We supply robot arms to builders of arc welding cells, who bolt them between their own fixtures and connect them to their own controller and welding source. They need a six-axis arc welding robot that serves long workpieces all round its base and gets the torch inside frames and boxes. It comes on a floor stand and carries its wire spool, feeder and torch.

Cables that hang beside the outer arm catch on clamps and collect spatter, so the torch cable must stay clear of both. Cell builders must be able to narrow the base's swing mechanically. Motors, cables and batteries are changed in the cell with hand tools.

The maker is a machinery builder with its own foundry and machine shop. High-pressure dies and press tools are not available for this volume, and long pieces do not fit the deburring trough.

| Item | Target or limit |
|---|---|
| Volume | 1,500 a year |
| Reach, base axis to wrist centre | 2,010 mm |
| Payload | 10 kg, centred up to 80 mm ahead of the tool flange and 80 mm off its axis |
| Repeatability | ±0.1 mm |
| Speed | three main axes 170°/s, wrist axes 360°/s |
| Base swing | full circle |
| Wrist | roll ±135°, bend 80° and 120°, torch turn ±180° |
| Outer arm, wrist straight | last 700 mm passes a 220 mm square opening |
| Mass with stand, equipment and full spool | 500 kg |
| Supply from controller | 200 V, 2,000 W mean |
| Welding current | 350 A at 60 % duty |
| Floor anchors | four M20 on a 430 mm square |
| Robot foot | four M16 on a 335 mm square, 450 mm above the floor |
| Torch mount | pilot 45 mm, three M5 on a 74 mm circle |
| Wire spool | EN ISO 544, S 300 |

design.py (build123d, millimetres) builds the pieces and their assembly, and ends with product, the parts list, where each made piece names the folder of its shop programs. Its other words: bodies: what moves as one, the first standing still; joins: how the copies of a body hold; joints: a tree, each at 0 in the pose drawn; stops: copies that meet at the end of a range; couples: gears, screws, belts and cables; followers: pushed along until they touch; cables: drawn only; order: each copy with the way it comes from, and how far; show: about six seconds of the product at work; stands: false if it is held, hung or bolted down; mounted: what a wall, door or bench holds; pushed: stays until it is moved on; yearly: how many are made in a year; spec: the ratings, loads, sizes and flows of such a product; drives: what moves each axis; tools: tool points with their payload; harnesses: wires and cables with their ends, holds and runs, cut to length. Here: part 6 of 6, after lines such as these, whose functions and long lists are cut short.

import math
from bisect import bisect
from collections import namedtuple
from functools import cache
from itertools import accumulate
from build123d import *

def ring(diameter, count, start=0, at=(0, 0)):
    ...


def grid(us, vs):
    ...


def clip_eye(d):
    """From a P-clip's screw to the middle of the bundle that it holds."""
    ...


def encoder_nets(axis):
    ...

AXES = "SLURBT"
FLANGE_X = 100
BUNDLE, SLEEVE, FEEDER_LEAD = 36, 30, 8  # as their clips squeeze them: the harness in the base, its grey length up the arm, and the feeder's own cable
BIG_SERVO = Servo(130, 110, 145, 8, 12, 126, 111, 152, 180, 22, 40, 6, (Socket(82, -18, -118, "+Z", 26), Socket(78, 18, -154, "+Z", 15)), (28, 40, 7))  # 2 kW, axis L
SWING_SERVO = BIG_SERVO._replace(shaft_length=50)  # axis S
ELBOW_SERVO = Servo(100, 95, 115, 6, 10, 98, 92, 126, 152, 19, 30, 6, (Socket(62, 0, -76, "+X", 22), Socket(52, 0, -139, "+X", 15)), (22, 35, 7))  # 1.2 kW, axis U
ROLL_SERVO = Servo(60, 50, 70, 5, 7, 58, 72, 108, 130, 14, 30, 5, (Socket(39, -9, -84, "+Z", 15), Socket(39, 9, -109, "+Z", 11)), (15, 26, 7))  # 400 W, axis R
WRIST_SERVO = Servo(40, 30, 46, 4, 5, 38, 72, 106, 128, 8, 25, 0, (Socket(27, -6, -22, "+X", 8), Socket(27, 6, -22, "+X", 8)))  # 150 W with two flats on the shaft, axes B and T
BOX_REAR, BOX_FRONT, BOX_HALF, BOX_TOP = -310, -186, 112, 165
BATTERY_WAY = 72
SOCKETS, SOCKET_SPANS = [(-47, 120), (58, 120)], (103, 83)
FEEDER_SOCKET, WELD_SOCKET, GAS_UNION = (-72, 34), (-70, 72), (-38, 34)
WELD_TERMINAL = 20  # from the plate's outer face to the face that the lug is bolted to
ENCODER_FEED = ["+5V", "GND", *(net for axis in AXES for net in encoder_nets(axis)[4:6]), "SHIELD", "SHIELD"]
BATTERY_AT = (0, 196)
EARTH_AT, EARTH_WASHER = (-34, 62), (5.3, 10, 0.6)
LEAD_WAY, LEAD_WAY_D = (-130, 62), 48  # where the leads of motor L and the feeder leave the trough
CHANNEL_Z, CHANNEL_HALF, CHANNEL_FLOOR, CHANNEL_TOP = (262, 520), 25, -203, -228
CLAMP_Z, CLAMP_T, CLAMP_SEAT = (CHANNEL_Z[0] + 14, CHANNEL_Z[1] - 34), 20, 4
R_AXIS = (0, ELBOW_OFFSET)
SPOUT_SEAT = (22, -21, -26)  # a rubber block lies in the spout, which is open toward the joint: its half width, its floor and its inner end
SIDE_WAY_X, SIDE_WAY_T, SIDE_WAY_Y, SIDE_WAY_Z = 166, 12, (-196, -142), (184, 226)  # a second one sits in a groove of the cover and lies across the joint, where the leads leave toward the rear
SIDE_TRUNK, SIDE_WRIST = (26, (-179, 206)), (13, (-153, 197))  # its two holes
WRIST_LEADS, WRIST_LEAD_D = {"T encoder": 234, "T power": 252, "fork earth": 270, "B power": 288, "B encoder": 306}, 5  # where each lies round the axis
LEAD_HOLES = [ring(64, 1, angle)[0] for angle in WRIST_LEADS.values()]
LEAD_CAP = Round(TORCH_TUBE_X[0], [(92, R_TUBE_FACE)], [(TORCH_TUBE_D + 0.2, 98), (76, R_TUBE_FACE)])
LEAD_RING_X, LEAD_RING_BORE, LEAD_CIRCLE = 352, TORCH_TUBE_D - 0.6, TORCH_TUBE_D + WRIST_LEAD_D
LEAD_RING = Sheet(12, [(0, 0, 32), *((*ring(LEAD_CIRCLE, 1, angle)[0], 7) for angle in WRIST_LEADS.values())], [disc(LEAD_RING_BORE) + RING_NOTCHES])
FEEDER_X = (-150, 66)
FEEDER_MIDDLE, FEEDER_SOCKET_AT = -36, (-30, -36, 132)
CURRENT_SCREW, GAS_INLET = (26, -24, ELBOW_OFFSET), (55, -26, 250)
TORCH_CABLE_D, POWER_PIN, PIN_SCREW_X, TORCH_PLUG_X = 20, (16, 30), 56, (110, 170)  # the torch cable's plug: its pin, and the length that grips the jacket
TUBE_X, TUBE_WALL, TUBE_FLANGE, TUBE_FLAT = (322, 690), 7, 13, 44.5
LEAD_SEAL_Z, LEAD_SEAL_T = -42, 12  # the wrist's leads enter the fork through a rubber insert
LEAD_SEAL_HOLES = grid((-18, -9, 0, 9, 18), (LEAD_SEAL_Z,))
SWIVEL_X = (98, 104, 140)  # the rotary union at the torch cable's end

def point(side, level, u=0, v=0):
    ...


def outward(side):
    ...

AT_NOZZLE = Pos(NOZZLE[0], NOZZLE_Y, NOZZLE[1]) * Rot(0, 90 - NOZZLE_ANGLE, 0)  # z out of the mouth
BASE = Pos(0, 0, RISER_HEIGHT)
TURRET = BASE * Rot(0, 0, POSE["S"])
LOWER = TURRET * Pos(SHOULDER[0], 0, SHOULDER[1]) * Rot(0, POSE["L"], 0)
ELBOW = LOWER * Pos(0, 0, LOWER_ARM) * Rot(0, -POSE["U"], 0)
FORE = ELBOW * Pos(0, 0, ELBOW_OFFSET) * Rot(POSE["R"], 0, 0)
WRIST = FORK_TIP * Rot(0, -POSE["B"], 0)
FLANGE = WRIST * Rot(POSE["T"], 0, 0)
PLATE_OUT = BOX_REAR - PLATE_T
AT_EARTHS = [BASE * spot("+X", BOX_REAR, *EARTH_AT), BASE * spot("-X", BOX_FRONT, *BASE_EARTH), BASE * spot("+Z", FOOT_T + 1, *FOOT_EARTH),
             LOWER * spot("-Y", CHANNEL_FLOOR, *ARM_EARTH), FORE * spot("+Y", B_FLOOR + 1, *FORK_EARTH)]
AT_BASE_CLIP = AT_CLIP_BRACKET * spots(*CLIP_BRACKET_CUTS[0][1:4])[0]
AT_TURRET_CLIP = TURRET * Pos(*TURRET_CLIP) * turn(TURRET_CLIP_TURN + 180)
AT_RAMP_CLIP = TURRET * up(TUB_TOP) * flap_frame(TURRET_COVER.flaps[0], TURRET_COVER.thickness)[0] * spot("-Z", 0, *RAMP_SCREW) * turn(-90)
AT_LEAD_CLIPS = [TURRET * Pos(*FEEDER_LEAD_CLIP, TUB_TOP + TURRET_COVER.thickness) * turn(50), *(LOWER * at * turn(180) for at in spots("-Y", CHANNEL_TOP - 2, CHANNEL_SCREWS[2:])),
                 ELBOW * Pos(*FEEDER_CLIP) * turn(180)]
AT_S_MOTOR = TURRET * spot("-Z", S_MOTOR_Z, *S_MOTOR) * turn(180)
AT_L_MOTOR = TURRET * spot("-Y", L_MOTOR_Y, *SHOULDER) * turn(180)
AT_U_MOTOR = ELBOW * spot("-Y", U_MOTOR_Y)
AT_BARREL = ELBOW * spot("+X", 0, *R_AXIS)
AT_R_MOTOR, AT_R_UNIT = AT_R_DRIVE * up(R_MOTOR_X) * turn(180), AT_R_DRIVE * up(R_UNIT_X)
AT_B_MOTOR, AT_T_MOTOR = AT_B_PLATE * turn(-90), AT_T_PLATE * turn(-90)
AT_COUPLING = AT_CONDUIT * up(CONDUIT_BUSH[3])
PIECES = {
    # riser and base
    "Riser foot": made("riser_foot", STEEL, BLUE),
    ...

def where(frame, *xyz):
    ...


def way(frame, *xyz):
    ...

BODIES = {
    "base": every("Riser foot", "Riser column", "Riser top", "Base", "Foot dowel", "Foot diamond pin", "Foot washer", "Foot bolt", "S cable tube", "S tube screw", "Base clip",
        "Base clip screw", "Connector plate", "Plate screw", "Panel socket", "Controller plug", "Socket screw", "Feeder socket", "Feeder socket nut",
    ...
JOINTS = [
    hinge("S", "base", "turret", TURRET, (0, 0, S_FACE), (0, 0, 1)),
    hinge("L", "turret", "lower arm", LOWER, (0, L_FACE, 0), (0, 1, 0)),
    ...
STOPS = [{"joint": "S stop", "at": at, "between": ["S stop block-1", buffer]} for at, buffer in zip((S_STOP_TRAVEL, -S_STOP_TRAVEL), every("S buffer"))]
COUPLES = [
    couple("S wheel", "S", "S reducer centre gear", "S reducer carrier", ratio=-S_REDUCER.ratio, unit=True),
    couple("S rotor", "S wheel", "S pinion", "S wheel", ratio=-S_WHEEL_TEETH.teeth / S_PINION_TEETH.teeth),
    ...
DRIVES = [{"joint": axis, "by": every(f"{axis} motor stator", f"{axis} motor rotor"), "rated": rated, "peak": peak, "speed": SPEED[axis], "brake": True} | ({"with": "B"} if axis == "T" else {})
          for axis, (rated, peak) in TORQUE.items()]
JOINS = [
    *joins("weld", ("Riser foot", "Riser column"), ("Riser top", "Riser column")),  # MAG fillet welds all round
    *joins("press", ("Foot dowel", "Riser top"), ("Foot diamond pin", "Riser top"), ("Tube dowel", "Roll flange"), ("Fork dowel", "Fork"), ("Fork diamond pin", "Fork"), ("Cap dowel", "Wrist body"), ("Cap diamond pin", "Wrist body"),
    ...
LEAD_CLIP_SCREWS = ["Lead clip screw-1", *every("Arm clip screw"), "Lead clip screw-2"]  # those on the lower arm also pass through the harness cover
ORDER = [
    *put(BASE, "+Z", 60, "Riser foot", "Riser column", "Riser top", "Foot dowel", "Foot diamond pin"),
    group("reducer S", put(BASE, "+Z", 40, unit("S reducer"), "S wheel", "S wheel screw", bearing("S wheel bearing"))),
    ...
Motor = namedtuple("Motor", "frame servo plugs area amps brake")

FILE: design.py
MOTORS = {"S": Motor(AT_S_MOTOR, SWING_SERVO, ("M23 6", "M12 8"), 4, 11, 0.8), "L": Motor(AT_L_MOTOR, BIG_SERVO, ("M23 6", "M12 8"), 4, 11, 0.8),
          "U": Motor(AT_U_MOTOR, ELBOW_SERVO, ("M17 6", "M12 8"), 1.5, 6.5, 0.5), "R": Motor(AT_R_MOTOR, ROLL_SERVO, ("M12 power 6", "M8 8"), 0.75, 2.8, 0.3),
          **{axis: Motor(at, WRIST_SERVO, ("Micro-Fit 2x3", "DF11 2x4"), 0.34, 1.6, 0.3) for axis, at in (("B", AT_B_MOTOR), ("T", AT_T_MOTOR))}}
WELD_AMPS, WELD_LEADS = 271, 5  # thin leads side by side bear the joints' flexing
# The wrist's leads lie still along the fixed torch tube through the narrow bore. From the ring on, each is free for a length that is 7 more than the full roll needs;
# the slack lies in the forearm, in one common bow of so many degrees
WRIST_RING_X, WRIST_LEAD_LENGTH, WRIST_LEAD_BOW = LEAD_RING_X + LEAD_RING.thickness / 2, 358, -82
TAPED = {"by": "tape", "on": "Torch tube-1"}
TUBE_HOLDS = {"first tape": (240, TAPED), "second tape": (318, TAPED), "ring": (WRIST_RING_X, {"by": "Lead ring-1"})}
WRIST_PLUGS = {"wrist power": ("Micro-Fit 2x6", (226, -142, 224)), "wrist encoders": ("Micro-Fit 2x7", (226, -149, 202)), "wrist earth": ("Powerpole 1", (231, -145, 182))}
FEEDER_WIRES = [("FEED_A", "red", 3), ("FEED_B", "black", 3), ("VALVE", "orange", 0.3), ("VALVE_RETURN", "grey", 0.3), ("SHOCK_A", "blue", 0.02), ("SHOCK_B", "white", 0.02)]


def end(on, by, frame, at, out, **more):
    return {"on": on, "by": by, "at": where(frame, *at), "out": way(frame, *out)} | more


def motor_ends(axis):
    frame, servo, plugs = MOTORS[axis][:3]
    part = lambda z: "stator" if z > -servo.stator else "brake" if z > -servo.brake else "encoder"
    more = {"row": way(frame, 0, 0, 1), "fitted_in_place": True} if servo == WRIST_SERVO else {"row": way(frame, 0, 1, 0)}
    return {f"{axis} {name}": end(f"{axis} motor {part(s.z)}-1", plug, frame, s[:3], point(s.side, outward(s.side)), keyed="by lead length", **more)
            for name, plug, s in zip(("power", "encoder"), plugs, servo.sockets)}


def panel_end(on, by, at, depth, columns=1, rows=1, pitch=(0, 0)):
    places = grid(*([middle + step * (k - (count - 1) / 2) for k in range(count)] for middle, step, count in zip(at, pitch, (columns, rows))))
    return end(on, by, BASE, (PLATE_OUT + depth, *at), (1, 0, 0), pins={str(k): where(BASE, PLATE_OUT + depth, *p) for k, p in enumerate(places, 1)})


def hold(frame, at, along, **by):
    return {"at": where(frame, *at), "along": way(frame, *along)} | by


def clip_hold(copy, frame, d):
    return hold(frame, clip_eye(d), (0, 1, 0), by=copy)


def led(frame, *points):
    return [where(frame, *p) for p in points]


def braided(*via):
    return {"via": list(via), "cover": "braid"}


def sleeved(*via):
    return {"via": list(via), "cover": "sleeve"}


def earth_end(k, out):
    return end(f"Earth screw-{k}", "ring M5", AT_EARTHS[k - 1], (0, 0, EARTH_WASHER[2]), (*out, 0), row=way(AT_EARTHS[k - 1], 0, 0, 1))


def motor_leads(axis):
    """Net, pin of the power socket, pin of the motor, size, colour and current of each lead."""
    motor = MOTORS[axis]
    leads = [*((f"{axis}_{phase}", motor.area, colour, motor.amps) for phase, colour in zip("UVW", ("red", "white", "blue"))), ("PE", motor.area, "green-yellow", 0),
             (f"{axis}_BRAKE", 0.34, "orange", motor.brake), (f"{axis}_BRAKE_RETURN", 0.34, "black", motor.brake)]
    return [(net, str(6 * AXES.index(axis) + k), str(k), *more) for k, (net, *more) in enumerate(leads, 1)]


def motor_wires(axis):
    """Single fine-stranded wires, which bear the twist of axis S better than a thick cable."""
    return [[net, f"power.{first}", f"{axis} power.{second}", f"{area} mm2 flex 600 V {colour}", amps] for net, first, second, area, colour, amps in motor_leads(axis)]


def motor_cable(axis, first, second, skips):
    """skips: how many pins come before this cable's first one, at each end."""
    return {"kind": "6x0.34 thin-wall 600 V robot cable", "d": WRIST_LEAD_D, "from": first, "to": second,
            "cores": [[lead[0], *(str(skip + k) for skip in skips), *lead[4:]] for k, lead in enumerate(motor_leads(axis), 1)]}


def encoder_cable(axis, first, second, skips=(0, 0)):
    cores = zip(encoder_nets(axis), ("red", "black", "orange", "grey", "blue", "white", "green"), (0.12, 0.12, 0.001, 0.001, 0.02, 0.02, 0))
    return {"kind": "7x0.14 screened robot cable, three twisted pairs and drain wire", "d": WRIST_LEAD_D, "from": first, "to": second,
            "cores": [[net, *(str(skip + k) for skip in skips), colour, amps] for k, (net, colour, amps) in enumerate(cores, 1)]}


def wrist_plugs(mate, out):
    """One half of each inline pair in the side box."""
    return {name: end("Elbow housing-1", by, ELBOW, at, (out, 0, 0), row=way(ELBOW, 0, 0, 1), mates=f"{mate}.{name}", after=LEAD_CLIP_SCREWS[-1]) for name, (by, at) in WRIST_PLUGS.items()}


def round_tube(x, angle, gap):
    return x, *ring(LEAD_CIRCLE + 2 * gap, 1, angle, R_AXIS)[0]


def wrist_run(name, behind, ahead, *points):
    """One lead on its own outside the torch tube; it winds round this as the forearm turns."""
    bow = [round_tube(WRIST_RING_X + (TUBE_X[1] - WRIST_RING_X) * k / 9, WRIST_LEADS[name] + WRIST_LEAD_BOW * math.sin(math.pi * k / 9) ** 2, min(k, 4)) for k in range(1, 9)]
    starts = [LEAD_CAP.start + 2, *(x for x, _ in TUBE_HOLDS.values())]
    still = [item for start, (place, (x, _)) in zip(starts, TUBE_HOLDS.items()) for item in (x - start, f"{name} {place}")]
    return ["fan", behind, *led(ELBOW, (56, -60, 158)), f"{name} cap", *still, WRIST_LEAD_LENGTH, *led(ELBOW, *bow), f"{name} seal", ahead, *led(FORE, *points), name]


ARM_HARNESS = {
    "name": "Arm", "after": "Mount screw-3",
    "ends": {
        "power": panel_end("Power socket-1", "spring", SOCKETS[0], 12, 10, 4, (7, 7)),
        **{f"{name} earth": earth_end(k, out) for name, k, out in (("plate", 1, (0, 1)), ("base", 2, (-0.6, 0.8)), ("arm", 4, (0, 1)))},
        "feed": panel_end("Feeder socket-1", "spring", FEEDER_SOCKET, 16, 3, 2, (5, 5)),
        "weld": end("Lug bolt-1", "ring M10", BASE, (PLATE_OUT + WELD_TERMINAL, *WELD_SOCKET), (0, 1, 0), row=[1, 0, 0], mm2=95),  # one tubular lug 95-10 takes all the leads
        "gas": panel_end("Gas union-1", "fitting", GAS_UNION, 16),
        **{f"{axis} board": {"board": "Battery board-1", "ref": f"J{k}", "keyed": "by a marked sleeve"} for k, axis in enumerate(AXES, 1)},
        **{name: plug for axis in "SLUR" for name, plug in motor_ends(axis).items()},
        **wrist_plugs("Wrist", 1),
        "feeder": end("Feeder body-1", "M17 6", ELBOW, FEEDER_SOCKET_AT, (1, 0, 0)),
        "current": end("Current screw-1", "ring M8", ELBOW, CURRENT_SCREW, (0, 0, -1), row=way(ELBOW, 0, -1, 0), mm2=95),  # one tubular lug 95-8 takes all the leads
        "valve": end("Feeder gas valve-1", "fitting", ELBOW, GAS_INLET, (0, -1, 0)),
    },
    "holds": {
        "box": hold(BASE, (-200, -56, 36), (1, 0, 0)),
        "base clip": clip_hold("Base clip-1", AT_BASE_CLIP, BUNDLE),
        "turret clip": clip_hold("Turret clip-1", AT_TURRET_CLIP, BUNDLE),
        "tub": hold(AT_TURRET_CLIP * Pos(0, 20), clip_eye(BUNDLE), (0, 1, 0)),
        "deck": hold(TURRET, (*LEAD_WAY, 304), (0, 0, 1)),
        "ramp": clip_hold("Ramp clip-1", AT_RAMP_CLIP, SLEEVE) | {"after": "Ramp nut-1"},
        **{f"clamp {k}": hold(LOWER, (0, CHANNEL_TOP, z + CLAMP_T / 2), (0, 0, 1), by=f"Harness clamp-{k}") for k, z in enumerate(CLAMP_Z, 1)},
        **{f"lead clip {k}": clip_hold(f"Lead clip-{k}", at, FEEDER_LEAD) for k, at in enumerate(AT_LEAD_CLIPS, 1)},
        "spout": hold(ELBOW * AT_NOZZLE, (0, 0, SPOUT_SEAT[2] + CLAMP_T / 2), (0, 0, 1), by="Elbow grommet-1", after="Elbow grommet-1"),
        "side box": hold(ELBOW * AT_NOZZLE, (0, 0, -58), (0, 0, 1)),
        "lead way": hold(ELBOW, (SIDE_WAY_X + SIDE_WAY_T / 2, *SIDE_TRUNK[1]), (1, 0, 0), by="Lead grommet-1", after="Lead grommet-1"),
        "elbow": hold(ELBOW, (135, *SIDE_TRUNK[1]), (1, 0, 0)),
        "channel": hold(LOWER, (0, CHANNEL_TOP, 440), (0, 0, 1)),
    },
    "runs": [
        {"via": ["power", 215, *led(BASE, (-250, -50, 126), (-222, -62, 100), (-245, -70, 60)), "box"], "cover": "ties"},
        ["weld", 195, *led(BASE, (-268, -22, 78), (-240, -6, 58), (-248, -34, 36)), "box"],
        ["plate earth", 200, *led(BASE, (-290, -22, 96), (-240, -10, 100), (-236, -40, 55)), "box"],
        ["feed", 200, *led(BASE, (-262, -80, 40), (-250, -82, 85), (-225, -82, 70), (-232, -66, 40)), "box"],
        ["gas", 200, *led(BASE, (-268, -10, 22), (-245, 26, 20), (-228, -10, 20)), "box"],
        ["base earth", 140, "box"],
        *([f"{axis} board", length, *led(BASE, (-250, 66, 50), (-215, 30, 45)), "box"] for axis, length in zip(AXES, (225, 215, 225, 208, 212, 225))),
        # Across axis S the wires lie loose in a greased braid, so that each twists by itself, and go once round the cable room on its glide plate before they rise.
        ["box", 32, "base clip"],
        braided("base clip", 1060, *led(BASE, (-95, -70, 27), (0, -100, 24), (90, -72, 24), (125, 10, 24), (88, 100, 24), (0, 135, 24), (-85, 102, 24), (-105, 36, 24), (-55, -4, 26), (0, 0, 84), (0, 0, 200)),
                *led(TURRET, (-52, 0, 260)), "turret clip"),
        ["turret clip", 20, "tub"],
        sleeved("tub", 215, *led(TURRET, (-160, -10, 240), (-140, 45, 240), (-105, 76, 245)), "S power"),
        ["tub", 275, *led(TURRET, (-160, -10, 256), (-135, 55, 256), (-88, 106, 275)), "S encoder"],
        braided("tub", 150, *led(TURRET, (-152, 5, 262)), "deck"),
        sleeved("deck", 350, *led(TURRET, (-85, 30, 420), (25, 16, 505)), "L power"),
        ["deck", 355, *led(TURRET, (-85, 36, 405), (45, 44, 475)), "L encoder"],
        braided("tub", 338, *led(TURRET, (-141, -86, 258), (-100, -165, 258), (-25, -215, 256)), "ramp"),
        {"via": ["ramp", 515, *led(LOWER, (-10, -250, 0)), "clamp 1", 154, "channel", 56, "clamp 2", 479, *led(LOWER, (-10, -250, 660), (35, -225, 770)), "spout"], "cover": "grey sleeve"},
        ["channel", 75, "arm earth"],
        ["spout", 42, "side box"],
        *(["side box", length, *led(ELBOW, (240, -184, 160)), name] for name, length in zip(WRIST_PLUGS, (145, 130, 114))),
        braided("side box", 75, *led(ELBOW, (203, -186, 184)), "lead way", 37, "elbow"),
        sleeved("elbow", 66, "R power"),
        ["elbow", 95, "R encoder"],
        sleeved("elbow", 450, *led(ELBOW, (78, -140, 168), (66, -80, 146), (85, 20, 122), (150, 50, 60)), "U power"),
        ["elbow", 490, *led(ELBOW, (68, -145, 168), (56, -80, 142), (66, 30, 124), (128, 100, 50)), "U encoder"],
        braided("elbow", 260, *led(ELBOW, (60, -160, 178), (36, -110, 154), (30, -55, 150)), "current"),
        ["elbow", 225, *led(ELBOW, (75, -165, 225), (55, -95, 252)), "valve"],
        sleeved("deck", 325, *led(TURRET, (-155, 10, 345), (-160, -70, 320), (-150, -130, 305)), "lead clip 1", 740, *led(TURRET, (30, -290, 296)), *led(LOWER, (30, -275, -60)), "lead clip 2", 210, "lead clip 3",
                560, *led(LOWER, (50, -275, 730)), "lead clip 4", 170, *led(ELBOW, (100, -70, 152)), "feeder"),
    ],
    "wires": [
        *(["PE", f"power.{k}", f"{name} earth.1", "4 mm2 flex green-yellow", 0] for k, name in enumerate(("plate", "base", "arm", "wrist"), 37)),
        *(["WELD", "weld.1", "current.1", "16 mm2 silicone black", WELD_AMPS / WELD_LEADS] for _ in range(WELD_LEADS)),
        *(wire for axis in "SLUR" for wire in motor_wires(axis)),
        *([net, f"feed.{k}", f"feeder.{k}", f"1 mm2 flex {colour}", amps] for k, (net, colour, amps) in enumerate(FEEDER_WIRES, 1)),
    ],
    "cables": [
        *(motor_cable(axis, "power", "wrist power", (6 * AXES.index(axis), 6 * k)) for k, axis in enumerate("BT")),
        *(encoder_cable(axis, f"{axis} board", f"{axis} encoder") for axis in "SLUR"),
        *(encoder_cable(axis, f"{axis} board", "wrist encoders", (0, 7 * k)) for k, axis in enumerate("BT")),
        {"kind": "PU hose 8x5", "d": 8, "from": "gas", "to": "valve"},
    ],
}
WRIST_HARNESS = {
    "name": "Wrist", "after": "Lead ring-1",
    "ends": {**wrist_plugs("Arm", -1), "fork earth": earth_end(5, (0, -1)), **{name: plug for axis in "BT" for name, plug in motor_ends(axis).items()}},
    "holds": {
        "lead way": hold(ELBOW, (SIDE_WAY_X + SIDE_WAY_T / 2, *SIDE_WRIST[1]), (1, 0, 0), by="Lead grommet-1", after="Lead grommet-1"),
        "fan": hold(ELBOW, (66, -105, 160), (-0.4, 1, 0)),
        **{f"{name} cap": hold(AT_BARREL, (*p, LEAD_CAP.start + 2), (0, 0, 1), by=f"Cap grommet-{k}", after=f"Cap grommet-{k}") for k, (name, p) in enumerate(zip(WRIST_LEADS, LEAD_HOLES), 1)},
        **{f"{name} {place}": hold(ELBOW, round_tube(x, angle, 0.1), (1, 0, 0), **how) for name, angle in WRIST_LEADS.items() for place, (x, how) in TUBE_HOLDS.items()},
        **{f"{name} seal": hold(FORE, (TUBE_X[1] + LEAD_SEAL_T / 2, *p), (1, 0, 0), by="Lead seal-1") for name, p in zip(WRIST_LEADS, LEAD_SEAL_HOLES)},
    },
    "runs": [
        *([name, length, "lead way"] for name, length in zip(WRIST_PLUGS, (59, 47, 49))),
        braided("lead way", 139, *led(ELBOW, (105, -146, 170)), "fan"),
        wrist_run("T encoder", 115, 126, (735, -38, -25), (750, -46, -8)),
        wrist_run("T power", 120, 128, (730, -30, -33), (755, -44, -14)),
        wrist_run("fork earth", 133, 180, (728, 24, -32), (748, 40, 10), (760, 50, 36)),
        wrist_run("B power", 140, 158, (735, 28, -30), (775, 34, -12)),
        wrist_run("B encoder", 156, 150, (735, 36, -22), (775, 40, -8)),
    ],
    "cables": [
        *(cable for k, axis in enumerate("BT") for cable in (motor_cable(axis, "wrist power", f"{axis} power", (6 * k, 0)), encoder_cable(axis, "wrist encoders", f"{axis} encoder", (7 * k, 0)))),
        {"kind": "1x2.5 robot cable", "d": WRIST_LEAD_D, "from": "wrist earth", "to": "fork earth", "cores": [["PE", "1", "1", "green-yellow", 0]]},
    ],
}

HARNESSES = [
    ARM_HARNESS,
    WRIST_HARNESS,
    {"name": "Encoder feed", "after": "Battery screw-2",
     "ends": {"panel": panel_end("Panel socket-1", "spring", SOCKETS[1], 12, 6, 3, (7, 7)), "board": {"board": "Battery board-1", "ref": "J7"}},
     "runs": [{"via": ["panel", 130, *led(BASE, (-250, 35, 100)), "board"], "cover": "twisted"}],
     "wires": [[net, f"panel.{k}", f"board.{k}", f"AWG24 flex {colour}", amps] for k, (net, (colour, amps)) in enumerate(zip(ENCODER_FEED, [("red", 0.75), ("black", 0.75)] + 6 * [("blue", 0.02), ("white", 0.02)] + 2 * [("green", 0)]), 1)]},
    {"name": "Battery lead", "after": "Battery screw-2",
     "ends": {"pack": end("Battery-1", "lead", BASE, (BOX_REAR + 19, 22, BATTERY_AT[1] + 9.5), (1, 0, 0), row=[0, 1, 0], pitch=3), "board": {"board": "Socket board-1", "ref": "J1"}},
     "runs": [["pack", 55, "board"]],
     "wires": [["CELL1", "pack.1", "board.1", "AWG24 flex red", 0.001], ["GND", "pack.2", "board.2", "AWG24 flex black", 0.001]]},
    {"name": "Battery link", "after": "Battery screw-2",
     "ends": {"sockets": {"board": "Socket board-1", "ref": "J3"}, "board": {"board": "Battery board-1", "ref": "J8"}},
     "runs": [["sockets", 145, *led(BASE, (BOX_REAR + 12, BATTERY_WAY, BOX_TOP - 6), (BOX_REAR + 36, 84, 110)), "board"]],
     "wires": [["BAT", "sockets.1", "board.1", "AWG24 flex red", 0.001], ["GND", "sockets.2", "board.2", "AWG24 flex black", 0.001]]},
    # The torch cable is bought ready made: its copper is laid concentrically round the gas tube and the wire's liner, so that all bend and twist about one line.
    # The rotary union takes the turn of axis T, so the cable twists with axis R alone.
    {"name": "Torch cable", "after": "Mount screw-3",
     "ends": {"feeder": end("Torch cable plug-1", "fitting", AT_BARREL, (0, 0, TORCH_PLUG_X[0]), (0, 0, 1), after="Torch cable plug-1"),
              "torch": end("Torch swivel-1", "lead", WRIST, (SWIVEL_X[0], 0, 0), (-1, 0, 0))},
     "holds": {"relief": hold(AT_BARREL, (0, 0, TORCH_PLUG_X[1] - 10), (0, 0, 1), by="Torch cable plug-1")},
     "runs": [["feeder", 50, "relief"], sleeved("relief", 1024, *led(FORE, (320, 0, 0), (800, 0, 0)), "torch")],
     "cables": [{"kind": "black concentric torsion robot cable for a welding torch, 70 mm2 round gas tube and liner, with two control cores, in a spatter-proof sleeve of aramid cloth", "d": TORCH_CABLE_D, "from": "feeder", "to": "torch", "amps": WELD_AMPS}]},
]
# The insulating conduit that guides the welding wire from the spool to the feeder
CABLES = [{"d": 11, "finish": "black rubber", "through": [
    ["turret", where(AT_COUPLING, 0, 0, 34), [0, 0, 1]], ["turret", where(TURRET, 130, 275, 842), way(TURRET, -1, 0.15, 0)], ["lower arm", where(LOWER, -387, 408, 281), way(LOWER, -1, 0.25, 0.1)],
    ["lower arm", where(LOWER, -510, 400, 460), way(LOWER, -0.1, -0.2, 1)], ["elbow", where(ELBOW, -350, 130, 40), way(ELBOW, 0.3, -0.55, 0.8)],
    ["elbow", where(ELBOW, FEEDER_X[0], *R_AXIS), way(ELBOW, 1, 0, 0)]]}]

product = {
    "name": "Six-axis arc welding robot, 2010 mm reach",
    "yearly": 1500,
    "pieces": PIECES,
    "bodies": BODIES,
    "joins": JOINS,
    "joints": JOINTS,
    "stops": STOPS,
    "couples": COUPLES,
    "followers": [{"joint": "S stop", "between": ["S stop block-1", "Turret-1"], "pushed": True}],
    "drives": DRIVES,
    "tools": [{"on": "Flange shaft-1", "at": where(FLANGE, FLANGE_X, 0, 0), "payload_kg": 10}],
    "harnesses": HARNESSES,
    "cables": CABLES,
    "order": ORDER,
    "stands": False,
    "mounted": ["Riser foot-1"],
    "show": [
        {"move": {"S": -55, "L": 22, "U": 12, "R": 35, "B": -50, "T": -110}, "seconds": 1.5},
        {"move": {"S": -50, "L": 36, "U": 8, "R": 25, "B": -40, "T": -70}, "seconds": 0.8},
        {"move": {"S": -10, "L": 36, "U": 8, "R": -25, "B": -40, "T": 110, "spool": 240}, "seconds": 2.4, "steady": True},
        {"move": {"S": 0, "L": 0, "U": 0, "R": 0, "B": 0, "T": 0}, "seconds": 1.5},
    ],
    # 280 kg for the arm, with an estimated 110 kg of riser and 25 kg of welding equipment
    "spec": {"grams": 415000, "volts": 200, "watts": 2000},
}
